**Background**

We make and sell wooden educational kits through toy shops and schools. We need a small walking robot that a child of eight or older builds from wooden parts and then starts with a clap or a call. It has two legs, two arms and a head, and it walks on a table or a smooth floor indoors. We cut, print and pack in our own works, and many parts will pass through few hands, so parts must tolerate normal spread in our stock.

**Goals**

- A clap or raised voice from 1 m starts a walk of 3 to 7 s, after which it stops by itself. It recognises no words.
- It stays still when first switched on.
- It walks at 20 mm/s or more.
- Arms and head swing at least 10 degrees each way while it walks.
- One set of household cells gives 6 hours of walking. The supply is 3 V.

**Constraints**

- 20,000 kits a year.
- Standing, with its feet at their widest stride: at most 125 mm wide, 130 mm deep and 195 mm high.
- At most 210 g with cells.
- Built with simple hand tools, without glue or soldering. Cells are changed without a tool.
- No opening into the body's drive may pass a 5 mm rod.
- Children will pick it up by the head, and it must bear its own weight that way.
- Toy safety to EN 71-1 and EN 62115.
- Dry rooms only.

# The design

**1. What the walk demands**

The brief's 210 g weighs 2.1 N. I take all of it on one foot, because a two-legged walker lifts the other. The same 2.1 N is the pull when a child lifts the robot by its head. Supply is 3 V, which rules out a servo at each hip, as common small ones want nearly 5 V. One gearmotor therefore drives everything, and sound only switches it.

**2. Legs: a crank below, a slot above**

Each leg hangs on a crank pin and slides on a fixed shoulder shaft 55 mm above the crankshaft. The pins stand half a turn apart. A leg on a crank alone would swing loose; the slot steers it.

The throw is 5.5 mm.

- Stride: the foot lies 33 mm below its pin, so it moves 5.5 + 33 x 5.5/55 = 8.8 mm each way, or 17.6 mm a step.
- Speed: at about 70 rpm, 2 x 17.6 x 70/60 = 41 mm/s before slip.
- A 3 mm throw gives 22 mm/s before slip, too near the target.
- An 8 mm throw needs 2.1 x 8 = 17 N mm even on a flat foot, above the motor's continuous torque.

**3. Falling sideways on purpose**

Feet that reach past the middle would balance the robot, but their bars would have to pass each other through every stride, which needs different left and right legs. I use four identical crossbars that stop 5.6 mm short of the centre line. The robot tips onto the lifted foot's outer bar ends at each step, by about 10 degrees (11 mm of lift over 61 mm). It waddles and slips; how much speed that leaves stays open, and under 20 mm/s the soles will need more grip.

**4. Torque, axis by axis**

| Axis | Needs | Has |
|---|---|---|
| Crankshaft | 2.1 N x 5.5 mm = 11.6 N mm on a flat foot; on a toe, which dips 5 mm more, 2.1 x √(5.5² + 5²) = 15.6 N mm for a moment; plus friction | 15 N mm continuous, 39 N mm at stall |
| Leg slot | 2.1 N x 50/49.5 = 2.1 N on the shaft, standing on a toe | 2 mm steel, 9.1 mm overhang: 19 N mm / 0.785 mm³ = 24 MPa |
| Arms | own weight | driven by the leg |
| Head | own weight, close above its pivot | 39/3 = 13 N lift at stall, mid stroke |

The motor is a 1:48 double-shaft type. Lying fore and aft, its 68.5 mm length would take the cells' place, so it stands upright between walls 24 mm apart. A plywood plate holds it with three tabs; the third sits 20 mm above the others and stops it rocking.

**5. Arms and head from the same shaft**

A pin on a rear horn of each leg rocks its arm as the leg rises and falls. The arm's hole is a slot, since the pin's distance from the shoulder varies by 2 mm. The swing is about 12 degrees each way.

A second motor for the head would add 30 g. Instead a 14 mm eccentric, 3 mm off centre, lifts a yoke between the walls. A push rod and fork work a pin 13 mm to the side of the head's pivot, which gives 13 degrees each way. The eccentric keeps only 1.3 mm of wood beside the shaft hole, and the yoke's sides are 1.35 mm; these are the thinnest pieces of wood in the drive, and their stress at a stall must be worked out before release.

**6. Cranks without a machined pin**

The shaft ends 18.5 mm from the middle, but the leg runs at 27.6 mm. Two hubs sit on the flats, and a spacer and a disc bridge 6 mm of the gap. A plywood key clocks hubs and spacer. A moulded HDPE bush clocks spacer and disc, and carries the leg on a 4 mm journal: 2.1/(4 x 3) = 0.18 MPa. The flats let a crank go on half a turn wrong, so the builder must set the pins opposite each other.

**7. Flat plywood, 36 outlines**

Structure and linkage are 3 mm plywood, laser cut and, for most of the visible pieces, printed on one face first. Thirty-six dies would be needed to stamp them, and thin webs might break.

- Sheet arrives at 2.9 to 3.0 mm. Slots are 3.0 mm wide and grip a tab only by its cut ends, by 0.1 mm, so thickness doesn't decide the fit.
- Most tabs have 0.5 mm lead-ins.
- Screw pilots of 1.5 and 1.6 mm are drilled.
- The head's wrap has 11 mm corners. At our shop's bend rule of eight thicknesses, 3 mm sheet would want 24 mm, more than half the head's height. The wrap is therefore 1 mm, bent at slits, with two liners for its screws and three ribs behind its corners.
- Collars, sleeves and bushes are moulded in HDPE. The shaft and pins are cut from 2 mm C45 and nickel plated, with knurls where they must grip.

**8. Hearing, cells and leads**

Two AA cells sit in a bought holder with a slide switch on the back. Walking draws 0.2 A, so about 2 Ah gives 10 h; AAA cells of about 1 Ah would give 5 h and miss the target.

The microphone sits behind a heart-shaped hole in the chest. A 5 s timer runs the motor and is held in reset after switching on. The board's 0.75 A resettable fuse guards against shorts beyond it, but not in the holder's leads, which need a fuse at the cells; a stall at 0.7 A is ended by the timer. The cells' plug is too large for the motor's socket. Four leads stay in the torso, with slack to draw the board out. No lead crosses a joint.

**9. Keeping fingers out**

Floor slots are 3.8 mm wide. The crank discs cover the side windows. A guard boxes in the yoke's arm, so only the push rod comes out, through a 3.6 mm slot.

A single side would leave 7.6 mm beside the leg, which admits a small finger. Each side therefore has an outer layer of 3 mm plywood, pressed onto the walls' tabs and cut out round the crank disc and the sleeves. It narrows the gap to 7.6 - 3 = 4.6 mm.

With the head 14 mm lower, it would come within 3 mm of the legs' tops, and the fork would dip to 3.2 mm above the lid's rear edge. At its present height the head stays 12 mm clear of the legs and the fork 3.2 + 14 = 17 mm clear of the lid. The neck post is then too long to be lowered through the chin from inside the head, so the neck slot is open at the back and the post slides in there. Held sideways by the head, the robot bends the post at the lid with 2.1 N x 36 mm = 76 N mm, or 2.9 MPa over its tabs' 26 mm³.

**Building order**

1. Bolt the motor to its plate; add eccentric and yoke.
2. Fit both walls, push rod, cell holder, lid and guard.
3. Build the head round the neck post, press the post into the lid and lock it from inside.
4. Close the sides and floor, then press an outer layer onto each side.
5. Plug in and screw on the board, then the chest plate.
6. Slide the shoulder shaft through.
7. Press each crank together and screw it on; add sleeves.
8. Fit crossbars and pins to the legs, hang the legs, tighten the crank pin screws, then add arms and collars.
9. Fit the fork, then the head's lever, and insert the cells.

**Service**

- Cells lift out at the back.
- Four screws free the chest plate and two more the board.
- A 3 mm hole in each leg lets a screwdriver reach the crank's screw.

**Check against the brief**

- Start from 1 m: to be tested. No words: met, any loud sound fires the timer.
- Run of 3 to 7 s: not shown; the timer is meant for 5 s, but its spread is still to be worked out, and whether the motor's noise fires it again is to be tested. Still at switch-on: met, by the timer's reset.
- 20 mm/s: to be tested; slip will take part of the 41 mm/s.
- Arms and head: met, about 12 and 13 degrees.
- 6 h at 3 V: to be tested; 10 h by the sum above.
- Width: met, 111 mm over the crossbars. Depth: met, 100 + 17.6 = 118 mm. Height: met, 189 mm to the antenna's tip.
- 210 g: to be weighed. The estimate is 173 g, of which the sides' outer layers are 2 x 23 cm² x 0.3 cm x 0.5 g/cm³ = 7 g; a denser sheet of 0.7 g/cm³ could bring about 201 g.
- Hand tools, no glue or solder: to be tested with children. Pins need a hard flat surface and a light hammer, and the motor's two nuts a small spanner.
- Cells without a tool: met. Dry rooms: met; the plywood's cut edges can stay bare.
- 5 mm rod: met, 3.8 mm at the widest opening.
- Lifting by the head: to be tested. The post's lock screw and the two lid screws carry it.
- EN 71-1 and EN 62115: to be tested. Outside the body, the 4.6 mm between leg and side is too narrow for a small finger. Past the leg's edges, though, the arm runs 30.8 - 23 = 7.8 mm from the side, which admits one; that gap stays open and must be narrowed to under 5 mm. The gap under the head closes to about 23 mm at its screw heads. A stalled crank pushes with 39/5.5 = 7 N and the fork with 13 N at mid stroke, and both push harder near the ends of their strokes; head and fork stay at least 12 mm clear of lid and legs.
- 20,000 a year: not costed. The wood needs no dies, but the laser hours are still to be planned.

design.py (build123d, millimetres) builds the pieces and their assembly, and ends with product, the parts list, where each made piece names the folder of its shop programs. Its other words: bodies: what moves as one, the first standing still; joins: how the copies of a body hold; joints: a tree, each at 0 in the pose drawn; holds_by: the pair that keeps a setting, or hand, or load; stops: copies that meet at the end of a range; loops: pins that close a linkage; cables: drawn only; order: each copy with the way it comes from, and how far; show: about six seconds of the product at work; along: threaded on before the wire is fixed; yearly: how many are made in a year; spec: the ratings, loads, sizes and flows of such a product; drives: what moves each axis; balances: it walks, flies, swims or balances. Part 1 of 2:

FILE: design.py
"""Wooden voice-controlled walking robot kit: one gearmotor walks the legs, swings the arms and wags the head."""

from math import acos, atan2, copysign, cos, degrees, hypot, pi, radians, sin, tan

from build123d import *

# The robot faces -y. Heights are measured from the crankshaft. Flat pieces lie on their own XY plane.

# Stock and fits
PLY = 3  # the sheet is bought sanded to 2.9 to 3.0; slots are this wide, and grip a tab by its cut ends only
GRIP = 0.1  # a tab is this much longer than its slot; the kerf is set on a gauge for each batch
LEAD_IN = 0.5  # chamfer on the corners of each tab
PLAY = 0.3  # running play in cut holes and slots
END_PLAY = 0.1  # beside each piece on a shaft
ROD, SCREW, SCREW_HEAD, SCREW_PITCH = 2, 2.2, 4.2, 0.8
PIN_HOLE, PILOT, CLEAR = 1.9, 1.6, 2.4  # the laser cuts no hole under 2.1, so the first two are drilled
LID_SCREW, FACE_SCREW, LONG_SCREW, HUB_SCREW, PIN_SCREW = 6, 7, 10, 12, 18
EAR_SCREW, LOCK_SCREW = 8, PLY  # their ends face outward, so they are flat and stay in the wood
PIN_SCREW_FLANGE, FLANGE_T = 5.2, 0.4
SMALL_SCREW, SMALL_PILOT, SMALL_LENGTH = 2, 1.5, 4.5
COLLAR_D, COLLAR_L, SLEEVE_L = 5, 3.5, 3.7
COLLAR_BORE, SLEEVE_BORE, COLLAR_LEAD_IN = 1.9, 2.3, 0.3  # collars grip; sleeves slide on, over the knurl
PIN_L, SHAFT_L, ROD_CHAMFER = 13, 75, 0.2
PIN_KNURLS = [(0.5, 2.5), (7, 9)]  # in the wood and under the collar
END_KNURL = (0.5, 2.5)  # the shaft is knurled only under its two collars
SHAFT_KNURLS = [END_KNURL, (SHAFT_L - END_KNURL[1], SHAFT_L - END_KNURL[0])]

# Torso
TORSO_W, TORSO_BOTTOM, TORSO_TOP = 40, -15.5, 59.5
SHOULDER_Z = 55
WALL_Y = 12  # inner faces of the front and back walls
SIDE_FRONT, SIDE_BACK, LID_BACK = -18, 18, 28
INSIDE_X, LID_Z, FLOOR_Z = TORSO_W / 2 - PLY, TORSO_TOP - PLY, TORSO_BOTTOM + PLY
CHEST_R, CHEST_SCREW_X, CHEST_SCREW_Z = 3, 14, (-9.5, 52.5)
HEART_AT, HEART_LOBE, HEART_DEPTH = (-4.6, 30.5), 1.2, 2.7
WALL_TAB, WALL_TAB_Z = 8, (14, 44)
END_TAB = 15  # the walls' tabs in lid and floor
SIDE_TAB_END, BRACKET_TAB = 4, (20, 25)  # the sides' two fingers beside the lid
LID_SCREW_X, SCREW_SLIT = (0, 4.5), 7  # front and back: each bites in a slit of the wall's tab, and its head laps the lid
GUARD_Y, GUARD_TAB_Z, BRACKET_BACK = (27, 30), (51, 54.5), 32  # the guard and the sides box in the head's drive
FLOOR_FINGER_END = -10  # the floor's fingers under the sides
CRANK_WINDOW, HUB_D = 23, 18
DISC_WINDOW = 26.5  # in the sides' outer layers, round the crank disc
LEAD_WINDOW, LEAD_AT = (5.5, 7), (12, 47)  # passes the cell holder's plug
SPACER_W, SPACER_H = 33.5, 5.6  # behind the chest screws

# Gearmotor: TT type, 1:48, double shaft
BOX_W, BOX_T, BOX_BOTTOM, BOX_TOP, BOX_R = 22.4, 18.6, -11.2, 26, 5
CAN_D, CAN_T, CAN_TOP, CRADLE_TOP, CRADLE_T = 20, 15, 51, 38, 17
AXLE_D, AXLE_FLATS, AXLE_L, AXLE_HOLE, AXLE_HOLE_DEPTH = 5.4, 3.7, 37, 1.7, 8
MOUNT_PITCH, MOUNT_Z, MOUNT_HOLE = 17.5, 20, 3
NUB_D, NUB_H, NUB_Z = 4, 2, 11
LUG_W, LUG_T, CAN_BOSS = 5, 2.6, 2
GEAR_D, GEAR_T, FLAT_L = 19, 4, 9
TERMINAL_X, TERMINAL_Y, TERMINAL_Z = 9, 4, 49
BOLT, BOLT_L, BOLT_CLEAR = 2.5, 25, 2.7
PLATE_Z, PLATE_HOLE = (-7, 24), 8  # motor plate
PLATE_TAB_Z, PLATE_STAY_Z = (-4, 4), (16, 24)  # a tab in each wall, and a third high in the back wall against rocking

# Cranks
THROW, DISC_D = 5.5, 24.5
CRANK_ANGLE = 35  # the right pin stands this far past its lowest point
AXLE_END = AXLE_L / 2
DISC_X = AXLE_END + PLY
BUSH_D, BUSH_FLANGE, BUSH_JOURNAL = 4, 3, 3.6  # the leg turns on the journal, on whose end the pin screw tightens
BUSH_DRAFT = 0.6  # degrees; the spacer's hole is cut closer than the disc's, to follow it
KEY_W, KEY_L = 4, 8.8  # clocks hubs and spacer, as the bush's flats clock spacer and disc
BUSH_END = DISC_X + PLY + BUSH_FLANGE + BUSH_JOURNAL
LEG_X = DISC_X + PLY + BUSH_FLANGE + END_PLAY  # inner faces
ARM_X = LEG_X + PLY + 2 * END_PLAY

# Leg, from its crank pin
SOLE, LEG_TOP = -33, 70.5
SHIN, KNEE, THIGH = 8, 6, 10.5  # half widths
KNEE_Z, THIGH_Z, LEG_STEP, LEG_CORNER = 6, 39, 3.5, 4
GUIDE_Z = (46, 66)  # the slot for the shoulder shaft is longer than the stroke
HORN_PIN, HORN_R = (28, SHOULDER_Z - THROW), 4
HORN_ROOT = 57
DRIVER_HOLE = 3  # a screwdriver reaches the hub screw through it
RUNNER_L, RUNNER_H, TOE_H, NOSE_H = 100, 13.5, 17.5, 8
BAR_Y, TOE_FLAT, TOE_SLOPE, NOSE_R = 39.5, 3, 3, 11

# Crossbars, from the runner's outer face
BAR_OUTSIDE, BAR_INSIDE = 25, 22  # all four are alike
BAR_H, BAR_INNER_H, BAR_R = 8, 5, 1.2
STEP_W, STEP_FOOT, STEP_KNEE = 7.4, 9, 11
LOCK_Z, LOCK_OUT = (8, 14.5), 5

# Arm, from the shoulder, with its leg at the lowest
SHOULDER_R, LINK_W, UPPER_ARM_W = 7.5, 11, 8.5
ARM_PIN = (HORN_PIN[0], -2 * THROW)
ELBOW, ELBOW_R = (16, -34), 5.8
FOREARM_L, FOREARM_ANGLE = 45, 170
FOREARM = [(0, 4.3), (18, 4.3), (25, 5.5), (31, 5.5), (37, 2.8)]  # along, half width
CLAW_R, CLAW_BORE, CLAW_GAP = 9, 9.4, 5.4
CLAW_TIP = [(2, 8.8), (8.3, 4.6), (7, CLAW_GAP / 2)]

# Head, from its centre
HEAD_W, HEAD_H, HEAD_R, HEAD_Z = 53, 44, 10, 111  # high enough to stay 12 clear of the legs' tops
WRAP_D, HEAD_Y = 36, 1
WRAP_T, WRAP_R = 1, 11  # plywood is bent to 8 thicknesses and R10 at the least, so 3 mm can't take these corners
LINER_W, LINER_NECK = 16, 11  # two liners behind the thin wrap take its screws
RIB_Y, RIB_W = (-13, 0, 13), 3.2  # three ribs back its slit corners, and the middle one holds the ears
FACE_SCREWS = (43, 33)
FRAME_WINDOWS = [((-22.5, 22.5), (-12, 12)), ((-17, 17), (-12, 15))]
TOP_TAB, SIDE_TAB, SEAM = 11, 7.5, 0.2
BOTTOM_TAB, BOTTOM_TAB_X = 5, 7
SLIT_W = 0.75  # the laser cuts no closed slot under 0.7 thicknesses
SLIT_STEPS, SLIT_BRIDGE, SLIT_LAND = 8, 4, 4  # steps to a corner; bridge in the middle; land at the edges
SLIT_PITCH = (WRAP_R - WRAP_T / 2) * pi / 2 / SLIT_STEPS
EAR_W, EAR_H, EAR_R = 7, 16, 4
EAR_TAB = 8
CAP_W, CAP_L, CAP_R, CAP_NOSE, CAP_SCREW = 16, 20, 1.5, 3.5, (4.7, -6.3)  # antenna base
ANTENNA_H, ANTENNA_BALL, ANTENNA_NECK, ANTENNA_FOOT, ANTENNA_TAB = 14.5, 8.4, 6, 10, 7
NECK_PLATE_W, NECK_PLATE_Y, NECK_SCREW = 22, (-18, 18), (-7.5, -9)
NECK_SLOT_W = 8.2

# Neck
POST_Y, POST_SLIT, POST_SLIT_UP = (-10, 15), (-1, 1), 5  # the slit's place and width
POST_TABS = [(-8, 2), (5.5, POST_Y[1])]
POST_HEEL_Z, TAIL_Y, TAIL_Z = 51.5, 10.5, 45.5  # the rear tab runs on behind the motor, down a slot in the back wall
POST_LOCK = (9, LID_Z - SCREW_HEAD / 2)  # this screw's head catches under the lid
PIVOT_Z, PIVOT_HOLE, POST_TOP = 95.5, 4.6, 97.5
NECK_SLOT_Y = (POST_Y[0] - PLAY - HEAD_Y, WRAP_D)  # open at the back, where the post slides in

# Head drive: an eccentric lifts a yoke and the push rod, whose fork works a pin behind the head
ECCENTRIC_D, ECCENTRICITY = 14, 3
ECCENTRIC_LEAD = -35  # degrees from the left crank pin
YOKE_X = -BOX_T / 2 - END_PLAY - PLY
YOKE_FRAME, YOKE_R, YOKE_STEM, YOKE_GUIDE, YOKE_ARM = 12, 9, 9, (31, 37), (46, 53)  # at mid stroke
YOKE_RISER = (2, 10)
YOKE_SLOT_L = 21  # longer than the eccentric's sweep, wherever the gearmotor sits on its bolts
ROD_X = YOKE_X + 2 * PLY
ROD_Y, ROD_FOOT_Y, ROD_FOOT_Z = (27, 34), 23, 59.5
ROD_TAIL_Y, ROD_SCREW_Y, ROD_EYE = (15.5, GUARD_Y[0] - PLAY), (18.3, 23.9), (9, 12)
ROD_HEEL_Z = 50  # only the rod's own ply passes the guard, in a slot that admits no finger
ROD_SCREW_Z = sum(YOKE_ARM) / 2
FORK_Y, FORK_Z, FORK_X = sum(ROD_Y) / 2, 88, -15
FORK_R = 8.3
FORK_SHANK, FORK_END, FORK_JAW_END = 6, 3, -10.5
FORK_LOCK_X = ROD_X + PLY + SCREW_HEAD / 2
HEAD_PIN = (-13, -7.7)  # from the pivot
LEVER_W, LEVER_SCREW_Z = 7, (6, 11.5)  # two layers on the head's back carry the pin; heights from the pivot

# Sound board, behind the heart
BOARD_X, BOARD_Z, BOARD_T, BOARD_R = (-10, 16), (6, 49.2), 1, 1.5
BOARD_SCREWS, BOARD_HOLE = [(3, 9.7), (3, 46)], 2.2
BOARD_WINDOW_X, BOARD_WINDOW_Z = (-8.5, 15), (13, 43)
MIC_D, MIC_H, MIC_PITCH, MIC_HOLE = 4, 1.5, 1.4, 0.6
SOCKET_X, SOCKET_Z, MOTOR_SOCKET_Z = 12, 38.2, 28.7  # both sockets are surface mount: no tails behind the chest plate
SOCKET, SOCKET_PITCH, SOCKET_FLOOR = (5, 7.95, 6.6), 2, 1.6  # JST PH, two poles, for the cells
PLUG, PLUG_OUT = (3.5, 4.9), 2
MOTOR_SOCKET, MOTOR_SOCKET_PITCH, MOTOR_SOCKET_FLOOR = (3.7, 6, 6), 1.5, 2  # JST ZH, two poles: too small for the cells' plug
MOTOR_PLUG, MOTOR_PLUG_OUT = (2.5, 3.7), 1
PLUG_GRIP, LEAD_D = 0.04, 1.1
SLACK_X, SLACK_Y, SLACK_Z, SLACK_R = 15.3, 4, 25.5, 5  # the leads' loops beside the motor

# Cell holder for two AA cells (IEC LR6), with its slide switch
HOLDER_W, HOLDER_H, HOLDER_D, HOLDER_WALL = 32, 58, 15, 1
CELL_D, CELL_L, CELL_X = 14.3, 50.3, 7.4
STUD_D, STUD_H, HOLDER_LIP = 5, 0.7, 0.3
HOLDER_SCREW_Z = (-7, 37)
POD_X, POD_H, POD_D = (2, HOLDER_W / 2), 8, HOLDER_D
KNOB, KNOB_TRAVEL, KNOB_X = 3, 3, 7.5
HOLDER_Y, HOLDER_TOP = WALL_Y + PLY, TORSO_BOTTOM + HOLDER_H
CELL_Y, CELL_Z = HOLDER_Y + HOLDER_WALL + 7.25, TORSO_BOTTOM + HOLDER_H / 2
FRONT_WINDOWS = [((-8, 6.5), (-9, 5.5)), ((-14, 0), (BOARD_WINDOW_Z[0], 24)), ((BOARD_WINDOW_X[0], -3), (30, 53))]  # air for the motor
BACK_WINDOWS = [((-7, 6.5), (-3, 33)), ((-14, 0), (9, 24))]
FLOOR_SLOT = (3.8, 19)  # too narrow for a finger; the yoke and the gearbox's lug dip into two of the five


def turned(point, angle):
    c, s = cos(radians(angle)), sin(radians(angle))
    return (point[0] * c - point[1] * s, point[0] * s + point[1] * c)


def patch(xs, ys, mode=Mode.ADD, r=0):
    """A rectangle between two x and two y, in the open sketch."""
    with Locations((sum(xs) / 2, sum(ys) / 2)):
        w, h = abs(xs[1] - xs[0]), abs(ys[1] - ys[0])
        RectangleRounded(w, h, r, mode=mode) if r else Rectangle(w, h, mode=mode)


def tab(xs, ys):
    """A rectangle with a lead-in on each corner; corners that lie inside the piece vanish in it."""
    (x0, x1), (y0, y1), c = sorted(xs), sorted(ys), LEAD_IN
    Polygon((x0 + c, y0), (x1 - c, y0), (x1, y0 + c), (x1, y1 - c), (x1 - c, y1), (x0 + c, y1), (x0, y1 - c), (x0, y0 + c), align=None)


def about(middle, width):
    return (middle - width / 2, middle + width / 2)


def tight(span):
    """The slot that grips a tab of this span."""
    return about(sum(span) / 2, abs(span[1] - span[0]) - GRIP)


def slack(span):
    """The notch that passes a finger of this span."""
    return (span[0] - END_PLAY, span[1] + END_PLAY)


def corners(sketch, *points):
    return [min(sketch.vertices(), key=lambda v: hypot(v.X - x, v.Y - y)) for x, y in points]


def both(points):
    """An outline and its mirror image across x = 0."""
    return [*points, *[(-x, y) for x, y in reversed(points)]]


WALL_SPANS = [(-WALL_Y - PLY, -WALL_Y), (WALL_Y, WALL_Y + PLY)]
SIDE_SPANS = [(-TORSO_W / 2, -INSIDE_X), (INSIDE_X, TORSO_W / 2)]
CHEST_SCREWS = [(s * CHEST_SCREW_X, z) for z in CHEST_SCREW_Z for s in (-1, 1)]
CAP_SCREWS = [CAP_SCREW, (-CAP_SCREW[0], -CAP_SCREW[1])]
NECK_SCREWS = [NECK_SCREW, (-NECK_SCREW[0], -NECK_SCREW[1])]
MOUNTS = [(s * MOUNT_PITCH / 2, MOUNT_Z) for s in (-1, 1)]
LEVER_SCREWS = [(HEAD_PIN[0], z) for z in LEVER_SCREW_Z]
ROD_SCREWS = [(y, ROD_SCREW_Z) for y in ROD_SCREW_Y]
ON_FLOOR = (Align.CENTER, Align.CENTER, Align.MIN)
LOCK_AT = (-PLY - SCREW_HEAD / 2, sum(LOCK_Z) / 2)


# Torso
def make_chest_plate():
    with BuildPart() as part:
        with BuildSketch():
            patch(about(0, TORSO_W), (TORSO_BOTTOM, TORSO_TOP), r=CHEST_R)
            with Locations(*CHEST_SCREWS):
                Circle(CLEAR / 2, mode=Mode.SUBTRACT)
            with BuildSketch(mode=Mode.PRIVATE) as heart:  # the sound hole
                with BuildLine():
                    for s in (-1, 1):
                        cheek = (s * HEART_LOBE * (1 + cos(pi / 4)), -HEART_LOBE * sin(pi / 4))
                        ThreePointArc((0, HEART_LOBE / 2), (s * HEART_LOBE * 1.5, HEART_LOBE * 0.8), cheek)
                        Line(cheek, (0, -HEART_DEPTH))
                make_face()
            with Locations(HEART_AT):
                add(heart.sketch, mode=Mode.SUBTRACT)
        extrude(amount=PLY)
    return part.part


def make_chest_spacer():
    with BuildPart() as part:
        with BuildSketch():
            RectangleRounded(SPACER_W, SPACER_H, BAR_R)
            with GridLocations(2 * CHEST_SCREW_X, 0, 2, 1):
                Circle(CLEAR / 2, mode=Mode.SUBTRACT)
        extrude(amount=PLY)
    return part.part


def make_side():
    with BuildPart() as part:
        with BuildSketch() as outline:
            Polygon((SIDE_FRONT, FLOOR_Z), (SIDE_BACK, FLOOR_Z), (SIDE_BACK, HOLDER_TOP), (GUARD_Y[1], HOLDER_TOP),
                    (BRACKET_BACK, HOLDER_TOP + PLY), (BRACKET_BACK, LID_Z), (SIDE_FRONT, LID_Z), align=None)
            fillet(corners(outline, (BRACKET_BACK, LID_Z)), BAR_R)
            patch((SIDE_FRONT, SIDE_TAB_END), (LID_Z, TORSO_TOP))
            patch(BRACKET_TAB, (LID_Z, TORSO_TOP))
            patch((FLOOR_FINGER_END, SIDE_BACK), (TORSO_BOTTOM, FLOOR_Z))
            for span in WALL_SPANS:
                for z in WALL_TAB_Z:
                    patch(span, tight(about(z, WALL_TAB)), Mode.SUBTRACT)
            patch(GUARD_Y, tight(GUARD_TAB_Z), Mode.SUBTRACT)
            Circle(CRANK_WINDOW / 2, mode=Mode.SUBTRACT)
            with Locations((0, SHOULDER_Z)):
                Circle((ROD + PLAY) / 2, mode=Mode.SUBTRACT)
        extrude(amount=PLY)
    return part.part


def make_outer_side():
    """Narrows the gap beside the leg. The walls' tabs hold it; crank disc and sleeves stand clear in its holes."""
    with BuildPart() as part:
        with BuildSketch() as outline:
            Polygon((SIDE_FRONT, TORSO_BOTTOM), (SIDE_BACK, TORSO_BOTTOM), (SIDE_BACK, HOLDER_TOP), (GUARD_Y[1], HOLDER_TOP),
                    (BRACKET_BACK, HOLDER_TOP + PLY), (BRACKET_BACK, LID_Z), (LID_BACK, TORSO_TOP), (SIDE_FRONT, TORSO_TOP), align=None)
            fillet(corners(outline, (SIDE_FRONT, TORSO_BOTTOM), (SIDE_BACK, TORSO_BOTTOM), (SIDE_FRONT, TORSO_TOP)), BAR_R)
            for span in WALL_SPANS:
                for z in WALL_TAB_Z:
                    patch(span, tight(about(z, WALL_TAB)), Mode.SUBTRACT)
            Circle(DISC_WINDOW / 2, mode=Mode.SUBTRACT)
            with Locations((0, SHOULDER_Z)):
                Circle(COLLAR_D / 2 + PLAY, mode=Mode.SUBTRACT)
        extrude(amount=PLY)
    return part.part


def wall_outline(screw_x, plate_tabs, windows):
    """What the front and back walls share: tabs on four edges, the lid screw's slit, the motor plate's slots, and windows."""
    patch(about(0, 2 * INSIDE_X), (FLOOR_Z, LID_Z))
    tab(about(0, END_TAB), (TORSO_BOTTOM, TORSO_TOP))
    for z in WALL_TAB_Z:
        tab(about(0, TORSO_W + 2 * PLY), about(z, WALL_TAB))  # through the side and its outer layer
    patch(about(screw_x, PILOT), (TORSO_TOP - SCREW_SLIT, TORSO_TOP), Mode.SUBTRACT)
    for span in plate_tabs:
        patch(about(BOX_T / 2 + PLY / 2, PLY), tight(span), Mode.SUBTRACT)
    for xs, zs in windows:
        patch(xs, zs, Mode.SUBTRACT, r=BOARD_R)


def make_front_wall():
    with BuildPart() as part:
        with BuildSketch():
            wall_outline(LID_SCREW_X[0], [PLATE_TAB_Z], [(BOARD_WINDOW_X, BOARD_WINDOW_Z), *FRONT_WINDOWS])
            with Locations(*CHEST_SCREWS):
                Circle(PILOT / 2, mode=Mode.SUBTRACT)
            with Locations(*BOARD_SCREWS):
                Circle(SMALL_PILOT / 2, mode=Mode.SUBTRACT)
        extrude(amount=PLY)
    return part.part


def make_back_wall():
    with BuildPart() as part:
        with BuildSketch():
            wall_outline(LID_SCREW_X[1], [PLATE_TAB_Z, PLATE_STAY_Z], BACK_WINDOWS)
            patch(about(YOKE_X + PLY / 2, PLY + PLAY), (YOKE_ARM[0] - ECCENTRICITY - 2 * PLAY, LID_Z), Mode.SUBTRACT)
            patch(about(0, PLY), (TAIL_Z - PLAY, TORSO_TOP), Mode.SUBTRACT)
            with Locations(LEAD_AT):
                RectangleRounded(*LEAD_WINDOW, BAR_R, mode=Mode.SUBTRACT)
            with Locations(*[(0, z) for z in HOLDER_SCREW_Z]):
                Circle(SMALL_PILOT / 2, mode=Mode.SUBTRACT)
        extrude(amount=PLY)
    return part.part


def make_guard():
    """Closes the room between the cell holder and the lid; the switch stands through it."""
    with BuildPart() as part:
        with BuildSketch():
            patch(about(0, 2 * INSIDE_X), (HOLDER_TOP, LID_Z))
            patch((POD_X[0] - PLAY, INSIDE_X), (HOLDER_TOP, GUARD_TAB_Z[0]), Mode.SUBTRACT)
            tab(about(0, TORSO_W), GUARD_TAB_Z)
            patch(about(ROD_X + PLY / 2, PLY + 2 * PLAY), (ROD_HEEL_Z - ECCENTRICITY - 2 * PLAY, LID_Z), Mode.SUBTRACT)
        extrude(amount=PLY)
    return part.part


def make_lid():
    with BuildPart() as part:
        with BuildSketch():
            patch(about(0, TORSO_W), (SIDE_FRONT, LID_BACK))
            for span in SIDE_SPANS:
                patch(span, slack((SIDE_FRONT, SIDE_TAB_END)), Mode.SUBTRACT)
                patch(span, slack(BRACKET_TAB), Mode.SUBTRACT)
            for span in WALL_SPANS:
                patch(tight(about(0, END_TAB)), span, Mode.SUBTRACT)
            patch(about(0, PLY), tight(POST_TABS[0]), Mode.SUBTRACT)
            patch(about(0, PLY), POST_TABS[1], Mode.SUBTRACT)
            patch(about(ROD_X + PLY / 2, PLY + PLAY), (ROD_FOOT_Y - 2 * PLAY, LID_BACK), Mode.SUBTRACT)
        extrude(amount=PLY)
    return part.part


def make_floor():
    with BuildPart() as part:
        with BuildSketch():
            patch(about(0, 2 * INSIDE_X), (SIDE_FRONT, HOLDER_Y))
            patch(about(0, TORSO_W), (SIDE_FRONT, FLOOR_FINGER_END))
            for span in WALL_SPANS:
                patch(tight(about(0, END_TAB)), span, Mode.SUBTRACT)
            with GridLocations(-(YOKE_X + PLY / 2) / 2, 0, 5, 1):
                Rectangle(*FLOOR_SLOT, mode=Mode.SUBTRACT)
        extrude(amount=PLY)
    return part.part


def make_motor_plate():
    with BuildPart() as part:
        with BuildSketch():
            patch(about(0, 2 * WALL_Y), PLATE_Z)
            tab(about(0, 2 * (WALL_Y + PLY)), PLATE_TAB_Z)
            tab((0, WALL_Y + PLY), PLATE_STAY_Z)
            Circle(PLATE_HOLE / 2, mode=Mode.SUBTRACT)
            with Locations((0, NUB_Z)):
                Circle((NUB_D + PLAY) / 2, mode=Mode.SUBTRACT)
            with Locations(*MOUNTS):
                Circle(BOLT_CLEAR / 2, mode=Mode.SUBTRACT)
        extrude(amount=PLY)
    return part.part


# Cranks and head drive
def axle_section():
    """The TT gearmotor's shaft: 5.4 round with two flats."""
    with BuildSketch(mode=Mode.PRIVATE) as section:
        Circle(AXLE_D / 2)
        Rectangle(AXLE_D, AXLE_FLATS, mode=Mode.INTERSECT)
    return section.sketch


def spigot_seat(less):
    """The hole that grips the crank bush's spigot: round, with two flats."""
    with BuildSketch(mode=Mode.PRIVATE) as section:
        Circle((COLLAR_D - less) / 2)
        Rectangle(COLLAR_D, BUSH_D - less, mode=Mode.INTERSECT)
    return section.sketch


def crank_layer(diameter, on_shaft, keyed):
    """Hubs sit on the shaft and take the pin screw's thread; spacer and disc lie beyond its end, on the bush."""
    with BuildPart() as part:
        with BuildSketch():
            Circle(diameter / 2)
            if on_shaft:
                add(axle_section(), mode=Mode.SUBTRACT)
                with Locations((0, -THROW)):
                    Circle(PILOT / 2, mode=Mode.SUBTRACT)
            else:
                Circle(CLEAR / 2, mode=Mode.SUBTRACT)
                with Locations((0, -THROW)):
                    add(spigot_seat(2 * GRIP if keyed else GRIP), mode=Mode.SUBTRACT)
            if keyed:
                patch(tight(about(0, KEY_W)), about(THROW, PLY), Mode.SUBTRACT)
        extrude(amount=PLY)
    return part.part


def make_crank_hub():
    return crank_layer(HUB_D, on_shaft=True, keyed=True)


def make_crank_spacer():
    return crank_layer(HUB_D, on_shaft=False, keyed=True)


def make_crank_disc():
    return crank_layer(DISC_D, on_shaft=False, keyed=False)


def make_crank_key():
    with BuildPart() as part:
        with BuildSketch():
            tab(about(0, KEY_L), about(0, KEY_W))
        extrude(amount=PLY)
    return part.part


def make_crank_bush():
    """From the disc's face: the spigot goes in and ends on the hub, the flange and the journal stand out."""
    low, middle, top, draft = -2 * PLY, BUSH_FLANGE / 2, BUSH_FLANGE + BUSH_JOURNAL, tan(radians(BUSH_DRAFT))
    r, journal, bore, c = COLLAR_D / 2, BUSH_D / 2, SLEEVE_BORE / 2, ROD_CHAMFER
    with BuildPart() as part:
        with BuildSketch(Plane.XZ):
            Polygon((r + low * draft - c, low), (r + low * draft, low + c), (r, 0), (r, BUSH_FLANGE), (journal, BUSH_FLANGE),
                    (journal - BUSH_JOURNAL * draft, top - c), (journal - BUSH_JOURNAL * draft - c, top),
                    (bore + (top - middle) * draft, top), (bore, middle), (bore + (middle - low) * draft, low), align=None)
        revolve(axis=Axis.Z)
        with BuildSketch(Plane.YZ):  # the spigot's flats
            Polygon((journal, 0), (journal + low * draft, low + c), (journal + low * draft - c, low), (COLLAR_D, low), (COLLAR_D, 0), align=None)
            mirror(about=Plane.YZ)
        extrude(amount=COLLAR_D, both=True, mode=Mode.SUBTRACT)
    return part.part


def make_eccentric():
    with BuildPart() as part:
        with BuildSketch():
            with Locations(turned((0, ECCENTRICITY), ECCENTRIC_LEAD)):
                Circle(ECCENTRIC_D / 2)
            add(axle_section(), mode=Mode.SUBTRACT)
        extrude(amount=PLY)
    return part.part


def make_yoke():
    width = 2 * WALL_Y - PLAY
    with BuildPart() as part:
        with BuildSketch():
            RectangleRounded(width, 2 * YOKE_FRAME, YOKE_R)
            patch(about(0, YOKE_STEM), (0, YOKE_GUIDE[0]))
            patch(about(0, width), YOKE_GUIDE, r=BAR_R)
            patch(YOKE_RISER, (YOKE_GUIDE[1], YOKE_ARM[0]))
            patch((YOKE_RISER[0], ROD_TAIL_Y[1]), YOKE_ARM)
            SlotOverall(YOKE_SLOT_L, ECCENTRIC_D + PLAY, mode=Mode.SUBTRACT)
            with Locations(*ROD_SCREWS):
                Circle(PILOT / 2, mode=Mode.SUBTRACT)
        extrude(amount=PLY)
    return part.part


def make_rod_spacer():
    with BuildPart() as part:
        with BuildSketch():
            patch(ROD_TAIL_Y, YOKE_ARM, r=BAR_R)
            with Locations(*ROD_SCREWS):
                Circle(CLEAR / 2, mode=Mode.SUBTRACT)
        extrude(amount=PLY)
    return part.part


def make_push_rod():
    with BuildPart() as part:
        with BuildSketch() as outline:
            patch(ROD_TAIL_Y, YOKE_ARM)
            patch((ROD_FOOT_Y, ROD_Y[1]), (ROD_HEEL_Z, ROD_FOOT_Z))
            patch(ROD_Y, (ROD_FOOT_Z, FORK_Z))
            patch(about(FORK_Y, ROD_EYE[0]), about(FORK_Z, ROD_EYE[1]), r=BAR_R)
            fillet(corners(outline, (ROD_FOOT_Y, ROD_FOOT_Z), (ROD_Y[0], ROD_FOOT_Z), (ROD_Y[1], ROD_HEEL_Z)), BAR_R)
            patch(about(FORK_Y, PLY), tight(about(FORK_Z, FORK_SHANK)), Mode.SUBTRACT)
            with Locations(*ROD_SCREWS):
                Circle(CLEAR / 2, mode=Mode.SUBTRACT)
        extrude(amount=PLY)
    return part.part


def make_fork():
    """Shaped as a spanner; its jaws take the collar on the head's pin."""
    gap = COLLAR_D + PLAY
    with BuildPart() as part:
        with BuildSketch() as outline:
            with Locations((FORK_X, 0)):
                Circle(FORK_R)
            patch((FORK_X, ROD_X), about(0, ROD_EYE[1]))
            patch((ROD_X, FORK_END), about(0, FORK_SHANK))
            with Locations((FORK_JAW_END - FORK_R, 0)):
                SlotCenterToCenter(2 * FORK_R, gap, mode=Mode.SUBTRACT)
            with Locations((FORK_LOCK_X, 0)):
                Circle(PILOT / 2, mode=Mode.SUBTRACT)
            fillet(corners(outline, *[(FORK_X - FORK_R, s * gap / 2) for s in (-1, 1)], *[(FORK_END, s * FORK_SHANK / 2) for s in (-1, 1)]), BAR_R / 2)
        extrude(amount=PLY)
    return part.part


# Limbs
def make_leg():
    toe, bar, top = RUNNER_L / 2, BAR_Y, SOLE + TOE_H
    with BuildPart() as part:
        with BuildSketch() as outline:
            with BuildLine():
                for s in (-1, 1):
                    nose = [(s * toe, SOLE + NOSE_H), (s * (bar + TOE_FLAT), top)]
                    Polyline((0, SOLE), (s * toe, SOLE), nose[0])
                    RadiusArc(*nose, -s * NOSE_R)
                    Polyline(nose[1], *[(s * y, z) for y, z in [
                        (bar - TOE_FLAT, top), (bar - TOE_FLAT - TOE_SLOPE, SOLE + RUNNER_H), (SHIN, SOLE + RUNNER_H),
                        (SHIN, KNEE_Z), (KNEE, KNEE_Z + LEG_STEP), (KNEE, THIGH_Z), (THIGH, THIGH_Z + LEG_STEP),
                        (THIGH, LEG_TOP), (0, LEG_TOP)]])
            make_face()
            fillet(corners(outline, (-THIGH, LEG_TOP), (THIGH, LEG_TOP)), LEG_CORNER)
            Polygon((THIGH, THIGH_Z + LEG_STEP), (HORN_PIN[0], HORN_PIN[1] - HORN_R), (HORN_PIN[0], HORN_PIN[1] + HORN_R), (THIGH, HORN_ROOT), align=None)
            with Locations(HORN_PIN):
                Circle(HORN_R)
                Circle(PIN_HOLE / 2, mode=Mode.SUBTRACT)
            Circle((BUSH_D + PLAY) / 2, mode=Mode.SUBTRACT)
            with Locations((0, THROW)):
                Circle(DRIVER_HOLE / 2, mode=Mode.SUBTRACT)
            with Locations((0, sum(GUIDE_Z) / 2)):
                SlotOverall(GUIDE_Z[1] - GUIDE_Z[0], ROD + PLAY, rotation=90, mode=Mode.SUBTRACT)
            for s in (-1, 1):
                patch(about(s * bar, PLY), (SOLE, SOLE + BAR_INNER_H), Mode.SUBTRACT)
                patch(about(s * bar, PLY), tight([SOLE + z for z in LOCK_Z]), Mode.SUBTRACT)
        extrude(amount=PLY)
    return part.part


def make_crossbar():
    tip, lock = -PLY - BAR_INSIDE, -PLY - LOCK_OUT
    with BuildPart() as part:
        with BuildSketch() as outline:
            Polygon((tip, 0), (BAR_OUTSIDE, 0), (BAR_OUTSIDE, BAR_H), (STEP_FOOT, BAR_H), (STEP_W, STEP_KNEE), (STEP_W, TOE_H), (0, TOE_H),
                    (0, LOCK_Z[1]), (lock, LOCK_Z[1]), (lock, LOCK_Z[0]), (0, LOCK_Z[0]), (0, BAR_INNER_H), (tip, BAR_INNER_H), align=None)
            fillet(corners(outline, (tip, 0), (tip, BAR_INNER_H), (BAR_OUTSIDE, 0), (BAR_OUTSIDE, BAR_H), (STEP_W, TOE_H), *[(lock, z) for z in LOCK_Z]), BAR_R)
            with Locations(LOCK_AT):
                Circle(PILOT / 2, mode=Mode.SUBTRACT)
        extrude(amount=PLY)
    return part.part


def make_arm():
    reach, lean = hypot(*ARM_PIN), degrees(atan2(ARM_PIN[1], ARM_PIN[0]))
    slide = reach - ARM_PIN[0]
    with BuildPart() as part:
        with BuildSketch():
            Circle(SHOULDER_R)
            for start, end, width in (((0, 0), ARM_PIN, LINK_W), (ARM_PIN, ELBOW, UPPER_ARM_W)):
                SlotCenterPoint((Vector(start) + Vector(end)) / 2, end, width)
            with Locations(Location((*ELBOW, 0), (0, 0, FOREARM_ANGLE))):
                Circle(ELBOW_R)
                Polygon(*[(a, -w) for a, w in FOREARM], *reversed(FOREARM), align=None)
                with Locations((FOREARM_L, 0)):
                    Circle(CLAW_R)
                    Polygon(*[(a, -w) for a, w in CLAW_TIP[:2]], *reversed(CLAW_TIP[:2]), align=None)
                    Circle(CLAW_BORE / 2, mode=Mode.SUBTRACT)
                    mouth = [(0, CLAW_GAP / 2), CLAW_TIP[2], CLAW_TIP[1], (2 * CLAW_R, CLAW_TIP[1][1])]
                    Polygon(*[(a, -w) for a, w in mouth], *reversed(mouth), align=None, mode=Mode.SUBTRACT)
            Circle((ROD + PLAY) / 2, mode=Mode.SUBTRACT)
            with Locations(turned((reach - slide / 2, 0), lean)):  # the pin's slot, under its collar
                SlotCenterToCenter(slide, ROD + PLAY, rotation=lean, mode=Mode.SUBTRACT)
        extrude(amount=PLY)
    return part.part


# Neck and head
def make_neck_post():
    inner, outer = about(HEAD_Y, WRAP_D - PLAY), about(HEAD_Y, WRAP_D + 2 * PLY - PLAY)
    with BuildPart() as part:
        with BuildSketch():
            patch(POST_Y, (TORSO_TOP, POST_TOP))
            tab(POST_TABS[0], (LID_Z, POST_TOP))
            tab(POST_TABS[1], (POST_HEEL_Z, POST_TOP))
            tab((TAIL_Y, POST_Y[1]), (TAIL_Z, POST_TOP))
            patch(inner, (PIVOT_Z - PLY / 2, POST_TOP))
            tab(outer, about(PIVOT_Z, PLY))  # square trunnions that rock in round holes
            patch(about(*POST_SLIT), (LID_Z, TORSO_TOP + POST_SLIT_UP), Mode.SUBTRACT)
            with Locations(POST_LOCK):
                Circle(PILOT / 2, mode=Mode.SUBTRACT)
        extrude(amount=PLY)
    return part.part


def make_neck_plate():
    with BuildPart() as part:
        with BuildSketch():
            patch(about(0, NECK_PLATE_W), NECK_PLATE_Y, r=BAR_R)
            patch(about(0, NECK_SLOT_W), NECK_SLOT_Y, Mode.SUBTRACT)
            with Locations(*NECK_SCREWS):
                Circle(CLEAR / 2, mode=Mode.SUBTRACT)
        extrude(amount=PLY)
    return part.part


def slits(row):
    """Where the slits of a row start and end across the wrap: through the edges in even rows, between them in odd ones."""
    half = WRAP_D / 2
    return [(-half - 1, -SLIT_BRIDGE / 2), (SLIT_BRIDGE / 2, half + 1)] if row % 2 == 0 else [(SLIT_LAND - half, half - SLIT_LAND)]


CROWN_TAB, CHEEK_TAB = about(0, TOP_TAB), about(0, SIDE_TAB)
CHIN_TABS = [about(s * BOTTOM_TAB_X, BOTTOM_TAB) for s in (-1, 1)]
TAB_DEPTH = about(0, WRAP_D + 2 * PLY)  # tabs reach through the head's frame and back


def make_head_wrap():
    """One strip, bent at four slit corners, with its seam on top. Its z points forward."""
    x, z = HEAD_W / 2 - WRAP_R, HEAD_H / 2 - WRAP_R
    with BuildPart() as part:
        with BuildSketch():
            RectangleRounded(HEAD_W, HEAD_H, WRAP_R)
            RectangleRounded(HEAD_W - 2 * WRAP_T, HEAD_H - 2 * WRAP_T, WRAP_R - WRAP_T, mode=Mode.SUBTRACT)
        extrude(amount=WRAP_D / 2, both=True)
        for plane, size, spans in ((Plane.XZ, -HEAD_H, [CROWN_TAB]), (Plane.XZ, HEAD_H, CHIN_TABS), (Plane.YZ, -HEAD_W, [CHEEK_TAB]), (Plane.YZ, HEAD_W, [CHEEK_TAB])):
            with BuildSketch(plane.offset(size / 2)):
                for span in spans:
                    tab(span, TAB_DEPTH)
            extrude(amount=-copysign(WRAP_T, size))
        with Locations((0, HEAD_H / 2, 0)):
            Box(SEAM, PLY, 2 * WRAP_D, mode=Mode.SUBTRACT)
        with BuildPart(mode=Mode.PRIVATE) as cuts:
            for quarter, centre in enumerate([(x, z), (-x, z), (-x, -z), (x, -z)]):
                for row in range(-1, SLIT_STEPS + 2):
                    step = min(max(row, 0), SLIT_STEPS)
                    with Locations(Location((*centre, 0), (0, 0, 90 * (quarter + step / SLIT_STEPS)))):
                        for a, b in slits(row):
                            with Locations((WRAP_R - WRAP_T / 2, (row - step) * SLIT_PITCH, (a + b) / 2)):
                                Box(2 * WRAP_T, SLIT_W, b - a)
        add(cuts.part, mode=Mode.SUBTRACT)
        Box(HEAD_W, EAR_TAB + PLAY, PLY + END_PLAY, mode=Mode.SUBTRACT)
        with Locations((0, -HEAD_H / 2, -sum(NECK_SLOT_Y) / 2)):
            Box(NECK_SLOT_W, PLY, NECK_SLOT_Y[1] - NECK_SLOT_Y[0], mode=Mode.SUBTRACT)
        with Locations(*[(sx, s * HEAD_H / 2, -sy) for s, spots in ((1, CAP_SCREWS), (-1, NECK_SCREWS)) for sx, sy in spots]):
            Cylinder(CLEAR / 2, PLY, rotation=(90, 0, 0), mode=Mode.SUBTRACT)
    return part.part


def make_crown_liner():
    with BuildPart() as part:
        with BuildSketch():
            Rectangle(LINER_W, WRAP_D)
            tab(CROWN_TAB, TAB_DEPTH)
            for y in RIB_Y:
                for s in (-1, 1):
                    patch((s * LINER_NECK / 2, s * LINER_W / 2), about(y, PLY), Mode.SUBTRACT)
            with Locations(*CAP_SCREWS):
                Circle(PILOT / 2, mode=Mode.SUBTRACT)
        extrude(amount=PLY)
    return part.part


def make_chin_liner():
    with BuildPart() as part:
        with BuildSketch():
            Rectangle(NECK_PLATE_W, WRAP_D)
            for span in CHIN_TABS:
                tab(span, TAB_DEPTH)
            patch(about(0, NECK_SLOT_W), NECK_SLOT_Y, Mode.SUBTRACT)
            with Locations(*NECK_SCREWS):
                Circle(PILOT / 2, mode=Mode.SUBTRACT)
        extrude(amount=PLY)
    return part.part


def make_head_rib():
    """A horseshoe inside the wrap: halved onto the crown liner, its feet against the chin liner."""
    x, z, r = (size - WRAP_T - END_PLAY for size in (HEAD_W / 2, HEAD_H / 2, WRAP_R))
    seat, ear_seat = HEAD_H / 2 - WRAP_T - PLY, HEAD_W / 2 - WRAP_T - PLY
    crown, ear = tight(about(0, LINER_NECK)), tight(about(0, EAR_TAB))
    with BuildPart() as part:
        with BuildSketch() as outline:
            RectangleRounded(2 * x, 2 * z, r)
            RectangleRounded(2 * (x - RIB_W), 2 * (z - RIB_W), r - RIB_W, mode=Mode.SUBTRACT)
            patch(about(0, LINER_NECK + 2 * RIB_W), (seat - RIB_W, seat + RIB_W / 2), r=BAR_R)
            patch(crown, (seat, z), Mode.SUBTRACT)
            for s in (-1, 1):
                patch((s * (ear_seat - RIB_W), s * (ear_seat + RIB_W / 2)), about(0, EAR_TAB + 2 * RIB_W), r=BAR_R)
                patch((s * ear_seat, s * x), ear, Mode.SUBTRACT)
            patch(slack(about(0, NECK_PLATE_W)), (-z, RIB_W - z), Mode.SUBTRACT)
            chamfer(corners(outline, *[(end, z) for end in crown]), LEAD_IN)
        extrude(amount=PLY)
    return part.part


def head_end():
    """What the head's frame and back share: notches for the tabs of wrap and liners, and the trunnion's hole."""
    x, z = HEAD_W / 2, HEAD_H / 2
    RectangleRounded(HEAD_W, HEAD_H, HEAD_R)
    patch(tight(CROWN_TAB), (z - WRAP_T - PLY, z), Mode.SUBTRACT)
    for s, span in zip((-1, 1), CHIN_TABS):
        patch(tight(span), (-z, WRAP_T + PLY - z), Mode.SUBTRACT)
        patch((s * (x - WRAP_T), s * x), tight(CHEEK_TAB), Mode.SUBTRACT)
    with Locations((0, PIVOT_Z - HEAD_Z)):
        Circle(PIVOT_HOLE / 2, mode=Mode.SUBTRACT)


def make_head_frame():
    with BuildPart() as part:
        with BuildSketch():
            head_end()
            for xs, zs in FRAME_WINDOWS:
                patch(xs, zs, Mode.SUBTRACT, r=BOARD_R)
            with GridLocations(*FACE_SCREWS, 2, 2):
                Circle(PILOT / 2, mode=Mode.SUBTRACT)
        extrude(amount=PLY)
    return part.part


def make_head_back():
    with BuildPart() as part:
        with BuildSketch():
            head_end()
            with Locations(*[(x, z + PIVOT_Z - HEAD_Z) for x, z in LEVER_SCREWS]):
                Circle(PILOT / 2, mode=Mode.SUBTRACT)
        extrude(amount=PLY)
    return part.part


def make_head_lever():
    with BuildPart() as part:
        with BuildSketch():
            SlotCenterPoint((Vector(HEAD_PIN) + Vector(LEVER_SCREWS[1])) / 2, HEAD_PIN, LEVER_W)
            with Locations(HEAD_PIN):
                Circle(PIN_HOLE / 2, mode=Mode.SUBTRACT)
            with Locations(*LEVER_SCREWS):
                Circle(CLEAR / 2, mode=Mode.SUBTRACT)
        extrude(amount=PLY)
    return part.part


def make_face_plate():
    with BuildPart() as part:
        with BuildSketch():
            RectangleRounded(HEAD_W, HEAD_H, HEAD_R)
            with GridLocations(*FACE_SCREWS, 2, 2):
                Circle(CLEAR / 2, mode=Mode.SUBTRACT)
        extrude(amount=PLY)
    return part.part


def ear_layer(core):
    with BuildPart() as part:
        with BuildSketch() as outline:
            patch((0, EAR_W), about(0, EAR_H))
            fillet(outline.vertices().group_by(Axis.X)[-1], EAR_R)
            if core:
                tab((-WRAP_T - PLY, EAR_W / 2), about(0, EAR_TAB))
            with Locations((EAR_W / 2, 0)):
                Circle(PILOT / 2, mode=Mode.SUBTRACT)
        extrude(amount=PLY)
    return part.part


def make_ear():
    return ear_layer(core=False)


def make_ear_core():
    return ear_layer(core=True)


def make_antenna_base():
    with BuildPart() as part:
        with BuildSketch():
            RectangleRounded(CAP_W, CAP_L, CAP_R)
            SlotCenterToCenter(CAP_L - PLY / 3, 2 * CAP_NOSE, rotation=90)
            Rectangle(ANTENNA_TAB - GRIP, PLY, mode=Mode.SUBTRACT)
            with Locations(*CAP_SCREWS):
                Circle(CLEAR / 2, mode=Mode.SUBTRACT)
        extrude(amount=PLY)
    return part.part


def make_antenna():
    ball = ANTENNA_H - ANTENNA_BALL / 2
    with BuildPart() as part:
        with BuildSketch():
            Polygon(*both([(ANTENNA_FOOT / 2, 0), (ANTENNA_NECK / 2, ball - ANTENNA_BALL / 4)]), align=None)
            with Locations((0, ball)):
                Circle(ANTENNA_BALL / 2)
            tab(about(0, ANTENNA_TAB), (-PLY, PLY))
        extrude(amount=PLY)
    return part.part


# Shafts, collars and board
def steel_rod(length):
    with BuildPart() as part:
        Cylinder(ROD / 2, length, align=ON_FLOOR)
        chamfer(part.edges().filter_by(GeomType.CIRCLE), ROD_CHAMFER)
    return part.part


def make_shoulder_shaft():
    return steel_rod(SHAFT_L)


def make_pin():
    return steel_rod(PIN_L)


def ring(length, bore):
    with BuildPart() as part:
        Cylinder(COLLAR_D / 2, length, align=ON_FLOOR)
        Hole(bore / 2)
        chamfer(part.edges().filter_by(GeomType.CIRCLE).sort_by(SortBy.RADIUS)[:2], COLLAR_LEAD_IN)
    return part.part


def make_collar():
    return ring(COLLAR_L, COLLAR_BORE)


def make_sleeve():
    return ring(SLEEVE_L, SLEEVE_BORE)


def make_sound_board():
    """Its parts face backward, into the torso: its x is the robot's -x, its y the height."""
    with BuildPart() as part:
        with BuildSketch() as outline:
            patch([-x for x in BOARD_X], BOARD_Z, r=BOARD_R)
            with Locations(*[(-x, z) for x, z in BOARD_SCREWS]):
                Circle(BOARD_HOLE / 2, mode=Mode.SUBTRACT)
            with Locations(*[(-HEART_AT[0], HEART_AT[1] + s * MIC_PITCH / 2) for s in (-1, 1)]):
                Circle(MIC_HOLE / 2, mode=Mode.SUBTRACT)
        extrude(outline.sketch, amount=BOARD_T)
    return part.part


# Bought parts
def pan_screw(d, length, head, height, point, flange=0):
    with BuildPart() as part:
        with BuildSketch(Plane.XZ):
            with BuildLine():
                tip = 0.1 * d if point else 0.38 * d
                Polyline((0.2 * head, height), (0, height), (0, -length), (tip, -length), (d / 2, (point or 0.12 * d) - length), (d / 2, 0), (head / 2, 0), (head / 2, height / 2))
                TangentArc((0.2 * head, height), (head / 2, height / 2), tangent=(1, -0.1))
            make_face()
        revolve(axis=Axis.Z)
        if flange:
            Cylinder(flange / 2, FLANGE_T, align=ON_FLOOR)
        with BuildSketch(Plane.XY.offset(height)):  # cross recess
            for angle in (0, 90):
                Rectangle(0.6 * head, 0.13 * head, rotation=angle)
        extrude(amount=-0.7 * height, mode=Mode.SUBTRACT)
    return part.part


def make_tapping_screw(length, d=SCREW):
    return pan_screw(d, length, d * SCREW_HEAD / SCREW, 0.8 * d, 0.8 * d)


def make_flat_end_screw(length):
    return pan_screw(SCREW, length, SCREW_HEAD, 0.8 * SCREW, 0)  # ISO 7049, end F


def make_crank_pin_screw():
    return pan_screw(SCREW, PIN_SCREW, SCREW_HEAD, 0.8 * SCREW, 0.8 * SCREW, PIN_SCREW_FLANGE)


def make_motor_bolt():
    return pan_screw(BOLT, BOLT_L, 2 * BOLT, 2.1, 0)  # ISO 7045


def make_motor_nut():
    with BuildPart() as part:  # ISO 10511, nylon insert
        with BuildSketch():
            RegularPolygon(BOLT, 6, major_radius=False, rotation=30)
        extrude(amount=0.8 * BOLT)
        Cylinder(0.9 * BOLT, 1.1 * BOLT, align=ON_FLOOR)
        Hole(BOLT / 2)
    return part.part


def make_gearbox():
    """The gearmotor's case, its z along the output shaft."""
    with BuildPart() as part:
        with BuildSketch() as outline:
            patch(about(0, BOX_W), (BOX_BOTTOM, BOX_TOP))
            fillet(outline.vertices().group_by(Axis.Y)[0], BOX_R)
        extrude(amount=BOX_T / 2, both=True)
        with BuildSketch(Plane.ZX.offset(BOX_TOP)):  # cradle round the motor
            Circle(BOX_W / 2 - END_PLAY)
            Rectangle(CRADLE_T, BOX_W, mode=Mode.INTERSECT)
            add(can_section(), mode=Mode.SUBTRACT)
        extrude(amount=CRADLE_TOP - BOX_TOP)
        with BuildSketch() as lug:
            patch(about(0, LUG_W), (TORSO_BOTTOM, BOX_BOTTOM))
            with Locations((0, (TORSO_BOTTOM + BOX_BOTTOM) / 2)):
                Circle(ROD / 2, mode=Mode.SUBTRACT)
        extrude(lug.sketch, amount=LUG_T / 2, both=True)
        with Locations((0, NUB_Z, BOX_T / 2)):
            Cylinder(NUB_D / 2, NUB_H, align=ON_FLOOR)
        with Locations(*MOUNTS):
            Cylinder(MOUNT_HOLE / 2, BOX_T, mode=Mode.SUBTRACT)
        Cylinder((AXLE_D + END_PLAY) / 2, BOX_T, mode=Mode.SUBTRACT)
        Cylinder((GEAR_D + 2 * PLAY) / 2, GEAR_T + 2 * END_PLAY, mode=Mode.SUBTRACT)
    return part.part


def can_section():
    with BuildSketch(mode=Mode.PRIVATE) as section:
        Circle(CAN_D / 2)
        Rectangle(CAN_T, CAN_D, mode=Mode.INTERSECT)
    return section.sketch


def make_motor():
    """The gearmotor's size 130 motor, on the gearbox's origin."""
    with BuildPart() as part:
        with BuildSketch(Plane.ZX.offset(BOX_TOP)):
            add(can_section())
        extrude(amount=CAN_TOP - BOX_TOP)
        with BuildSketch(Plane.ZX.offset(CAN_TOP)):
            Circle(CAN_D / 4)
        extrude(amount=CAN_BOSS)
        with Locations(*[(s * TERMINAL_Y, TERMINAL_Z, CAN_T / 2) for s in (-1, 1)]):
            Box(ROD, PLAY, TERMINAL_X - CAN_T / 2, align=ON_FLOOR)
    return part.part

def make_output_shaft():
    with BuildPart() as part:
        Cylinder(AXLE_D / 2, AXLE_L)
        with Locations(*[(0, a * (AXLE_FLATS + AXLE_D) / 2, b * (AXLE_END - FLAT_L / 2)) for a in (-1, 1) for b in (-1, 1)]):
            Box(AXLE_D, AXLE_D, FLAT_L, mode=Mode.SUBTRACT)
        Cylinder(GEAR_D / 2, GEAR_T)
        with Locations(*[(0, 0, s * (AXLE_END - AXLE_HOLE_DEPTH / 2)) for s in (-1, 1)]):
            Cylinder(AXLE_HOLE / 2, AXLE_HOLE_DEPTH, mode=Mode.SUBTRACT)
    return part.part


def make_cell_holder():
    """In the robot's directions, its origin under the middle of its back."""
    inner = HOLDER_H - 2 * HOLDER_WALL
    with BuildPart() as part:
        with Locations((0, HOLDER_D / 2, 0)):
            Box(HOLDER_W, HOLDER_D, HOLDER_H, align=ON_FLOOR)
        with BuildSketch(Plane.XY.offset(HOLDER_WALL)) as room:
            patch(about(0, 2 * CELL_X), (HOLDER_WALL, HOLDER_D))
            with Locations(*[(s * CELL_X, CELL_Y - HOLDER_Y) for s in (-1, 1)]):
                Circle(CELL_D / 2 + END_PLAY)
            patch(about(0, 2 * CELL_X + CELL_D - 2 * HOLDER_LIP), (CELL_Y - HOLDER_Y, HOLDER_D))
        extrude(room.sketch, amount=inner, mode=Mode.SUBTRACT)
        with Locations((0, HOLDER_D, HOLDER_H / 2)):  # the sides are low between the clips, for a fingertip
            Box(HOLDER_W, HOLDER_D, HOLDER_H / 2, mode=Mode.SUBTRACT)
        for s in (-1, 1):  # a stud at each plus pole, a conical spring at each minus pole
            with Locations(Location((s * CELL_X, CELL_Y - HOLDER_Y, HOLDER_H / 2), (90 - s * 90, 0, 0))):
                with Locations((0, 0, inner / 2 - STUD_H)):
                    Cylinder(STUD_D / 2, STUD_H, align=ON_FLOOR)
                with Locations((0, 0, -inner / 2)):
                    Cone(STUD_D, STUD_D / 2, inner - STUD_H - CELL_L, align=ON_FLOOR)
        with Locations((sum(POD_X) / 2, POD_D / 2, HOLDER_H)):
            Box(POD_X[1] - POD_X[0], POD_D, POD_H, align=ON_FLOOR)
        with Locations((KNOB_X + KNOB_TRAVEL / 2, POD_D, HOLDER_H + POD_H / 2)):
            Box(KNOB + KNOB_TRAVEL, 2 * KNOB, KNOB + END_PLAY, mode=Mode.SUBTRACT)
            with Locations((0, -KNOB, 0)):
                Box(KNOB + KNOB_TRAVEL + ROD, ROD + END_PLAY, KNOB + ROD + END_PLAY, mode=Mode.SUBTRACT)
        with Locations(*[(0, 0, z - TORSO_BOTTOM) for z in HOLDER_SCREW_Z]):
            Cylinder(BOARD_HOLE / 2, 2 * HOLDER_WALL, rotation=(90, 0, 0), mode=Mode.SUBTRACT)
    return part.part


def make_switch_slider():
    with BuildPart() as part:
        Box(KNOB, 2 * KNOB, KNOB)
        with Locations((0, -KNOB, 0)):
            Box(KNOB + ROD, ROD, KNOB + ROD)
    return part.part


def make_cell():
    with BuildPart() as part:
        Cylinder(CELL_D / 2, CELL_L - 1.2, align=ON_FLOOR)
        chamfer(part.edges().filter_by(GeomType.CIRCLE), 0.4)
        Cylinder(STUD_D / 2, CELL_L, align=ON_FLOOR)
    return part.part


def make_microphone():
    with BuildPart() as part:
        Cylinder(MIC_D / 2, MIC_H, align=ON_FLOOR)
        fillet(part.edges().filter_by(GeomType.CIRCLE).sort_by(Axis.Z)[-1], PLAY)
        with Locations(*[(0, s * MIC_PITCH / 2, -2 * BOARD_T) for s in (-1, 1)]):
            Cylinder(MIC_HOLE / 2 - END_PLAY, 2 * BOARD_T, align=ON_FLOOR)
    return part.part


def keyed_socket(body, pitch, floor, mouth):
    w, l, h = body
    with BuildPart() as part:
        Box(w, l, h, align=ON_FLOOR)
        with Locations((0, 0, floor)):
            Box(*mouth, h, align=ON_FLOOR, mode=Mode.SUBTRACT)
            with Locations((w / 2, 0, 0)):  # keyway
                Box(w, pitch, h, align=ON_FLOOR, mode=Mode.SUBTRACT)
        with Locations(*[(w / 2, s * pitch / 2, 0) for s in (-1, 1)]):  # solder tails, flat on their pads
            Box(2 * pitch, pitch / 4, PLAY, align=ON_FLOOR)
    return part.part


def keyed_plug(body, pitch, floor, mouth, out):
    w, l, h = body
    with BuildPart() as part:
        Box(mouth[0], mouth[1] + PLUG_GRIP, h - floor + out, align=ON_FLOOR)
        with Locations((w / 4, 0, 0)):  # key
            Box(w / 2, pitch, h - floor, align=ON_FLOOR)
    return part.part


def make_socket():
    return keyed_socket(SOCKET, SOCKET_PITCH, SOCKET_FLOOR, PLUG)


def make_plug():
    return keyed_plug(SOCKET, SOCKET_PITCH, SOCKET_FLOOR, PLUG, PLUG_OUT)


def make_motor_socket():
    return keyed_socket(MOTOR_SOCKET, MOTOR_SOCKET_PITCH, MOTOR_SOCKET_FLOOR, MOTOR_PLUG)


def make_motor_plug():
    return keyed_plug(MOTOR_SOCKET, MOTOR_SOCKET_PITCH, MOTOR_SOCKET_FLOOR, MOTOR_PLUG, MOTOR_PLUG_OUT)


def crank_angle(s):
    return CRANK_ANGLE + 90 * (1 + s)


def crank_pin(s, turn=0):
    return turned((0, -THROW), crank_angle(s) + turn)


def leg_angle(s, turn=0):
    y, z = crank_pin(s, turn)
    return degrees(atan2(y, SHOULDER_Z - z))


def on_leg(s, point, turn=0):
    return tuple(a + b for a, b in zip(crank_pin(s, turn), turned(point, leg_angle(s, turn))))


def link_angle(s, turn=0):
    y, z = on_leg(s, HORN_PIN, turn)
    return degrees(atan2(z - SHOULDER_Z, y))


def arm_range(s):
    swing = [link_angle(s, turn) - link_angle(s) for turn in range(360)]
    return [min(swing), max(swing)]


def head_roll(lift):
    return degrees(acos((PIVOT_Z - FORK_Z - lift) / hypot(*HEAD_PIN)) - atan2(-HEAD_PIN[0], -HEAD_PIN[1]))


ECCENTRIC_AT = turned((0, ECCENTRICITY), CRANK_ANGLE + ECCENTRIC_LEAD)
YOKE_LIFT = ECCENTRIC_AT[1]
HEAD_ROLL = head_roll(YOKE_LIFT)
HEAD_PIN_AT = turned(HEAD_PIN, -HEAD_ROLL)
PITCH = -leg_angle(-1)  # the torso leans back while the right foot lies flat
CRANK_Z = -turned(on_leg(-1, (0, SOLE)), PITCH)[1]


def way(x, y, z):
    """One of the torso's directions, as it stands."""
    return [x, *turned((y, z), PITCH)]


def at(x, y, z):
    """One of the torso's points, as it stands."""
    x, y, z = way(x, y, z)
    return [x, y, z + CRANK_Z]


def sideways(x, s=1):
    """A sheet across x whose inner face lies at s * x."""
    return Pos(s * x - PLY * (s < 0), 0, 0) * Plane.YZ.location


def facing(y, x=0, z=0):
    """A sheet or screw whose z points forward from y."""
    return Pos(x, y, z) * Plane.XZ.location


def backward(y, x=0, z=0):
    return Pos(x, y, z) * Rot(0, 0, 180) * Plane.XZ.location


def outward(s, x, y=0, z=0):
    """A screw, pin or collar whose z points away from the middle."""
    return Pos(s * x, y, z) * Rot(0, s * 90, 0)


if __name__ == "__main__":
    torso = Pos(0, 0, CRANK_Z) * Rot(PITCH, 0, 0)
    cranks = {s: torso * Rot(crank_angle(s), 0, 0) for s in (-1, 1)}
    legs = {s: torso * Pos(0, *crank_pin(s)) * Rot(leg_angle(s), 0, 0) for s in (-1, 1)}
    arms = {s: torso * Pos(0, 0, SHOULDER_Z) * Rot(link_angle(s) - degrees(atan2(ARM_PIN[1], ARM_PIN[0])), 0, 0) for s in (-1, 1)}
    yoke = torso * Pos(0, 0, YOKE_LIFT)
    pivot = torso * Pos(0, 0, PIVOT_Z) * Rot(0, HEAD_ROLL, 0)
    head = pivot * Pos(0, HEAD_Y, HEAD_Z - PIVOT_Z)
    ears = {s: head * Pos(s * HEAD_W / 2, 0, 0) * Rot(0, 90 - s * 90, 0) for s in (-1, 1)}
    bars = {(s, y): legs[s] * Pos(s * (LEG_X + PLY), y, SOLE) * Rot(0, 0, 90 - s * 90) * facing(PLY / 2) for y in (-BAR_Y, BAR_Y) for s in (-1, 1)}
    board_y, lever_y = -WALL_Y - PLY, HEAD_Y + WRAP_D / 2 + PLY

    side, outer_side = make_side(), make_outer_side()
    leg, arm, crossbar, chest_spacer = make_leg(), make_arm(), make_crossbar(), make_chest_spacer()
    hub, spacer, disc, ear, ear_core = make_crank_hub(), make_crank_spacer(), make_crank_disc(), make_ear(), make_ear_core()
    rib, lever, key, bush = make_head_rib(), make_head_lever(), make_crank_key(), make_crank_bush()
    collar, sleeve, pin, cell = make_collar(), make_sleeve(), make_pin(), make_cell()
    lid_screw, face_screw, long_screw, hub_screw = map(make_tapping_screw, (LID_SCREW, FACE_SCREW, LONG_SCREW, HUB_SCREW))
    lock_screw, ear_screw, pin_screw = make_flat_end_screw(LOCK_SCREW), make_flat_end_screw(EAR_SCREW), make_crank_pin_screw()
    small_screw, bolt, nut = make_tapping_screw(SMALL_LENGTH, SMALL_SCREW), make_motor_bolt(), make_motor_nut()

    assembly = Compound(children=[
        torso * facing(SIDE_FRONT) * make_chest_plate(),  # Chest plate-1
        *[torso * facing(SIDE_FRONT + PLY, 0, z) * chest_spacer for z in CHEST_SCREW_Z],  # Chest spacer
        *[torso * sideways(INSIDE_X, s) * side for s in (-1, 1)],  # Side
        *[torso * sideways(TORSO_W / 2, s) * outer_side for s in (-1, 1)],  # Outer side
        torso * facing(-WALL_Y) * make_front_wall(),  # Front wall-1
        torso * facing(WALL_Y + PLY) * make_back_wall(),  # Back wall-1
        torso * Pos(0, 0, LID_Z) * make_lid(),  # Lid-1
        *[torso * Pos(x, sum(span) / 2, TORSO_TOP) * lid_screw for x, span in zip(LID_SCREW_X, WALL_SPANS)],  # Lid screw
        torso * facing(GUARD_Y[1]) * make_guard(),  # Guard-1
        torso * Pos(0, 0, TORSO_BOTTOM) * make_floor(),  # Floor-1
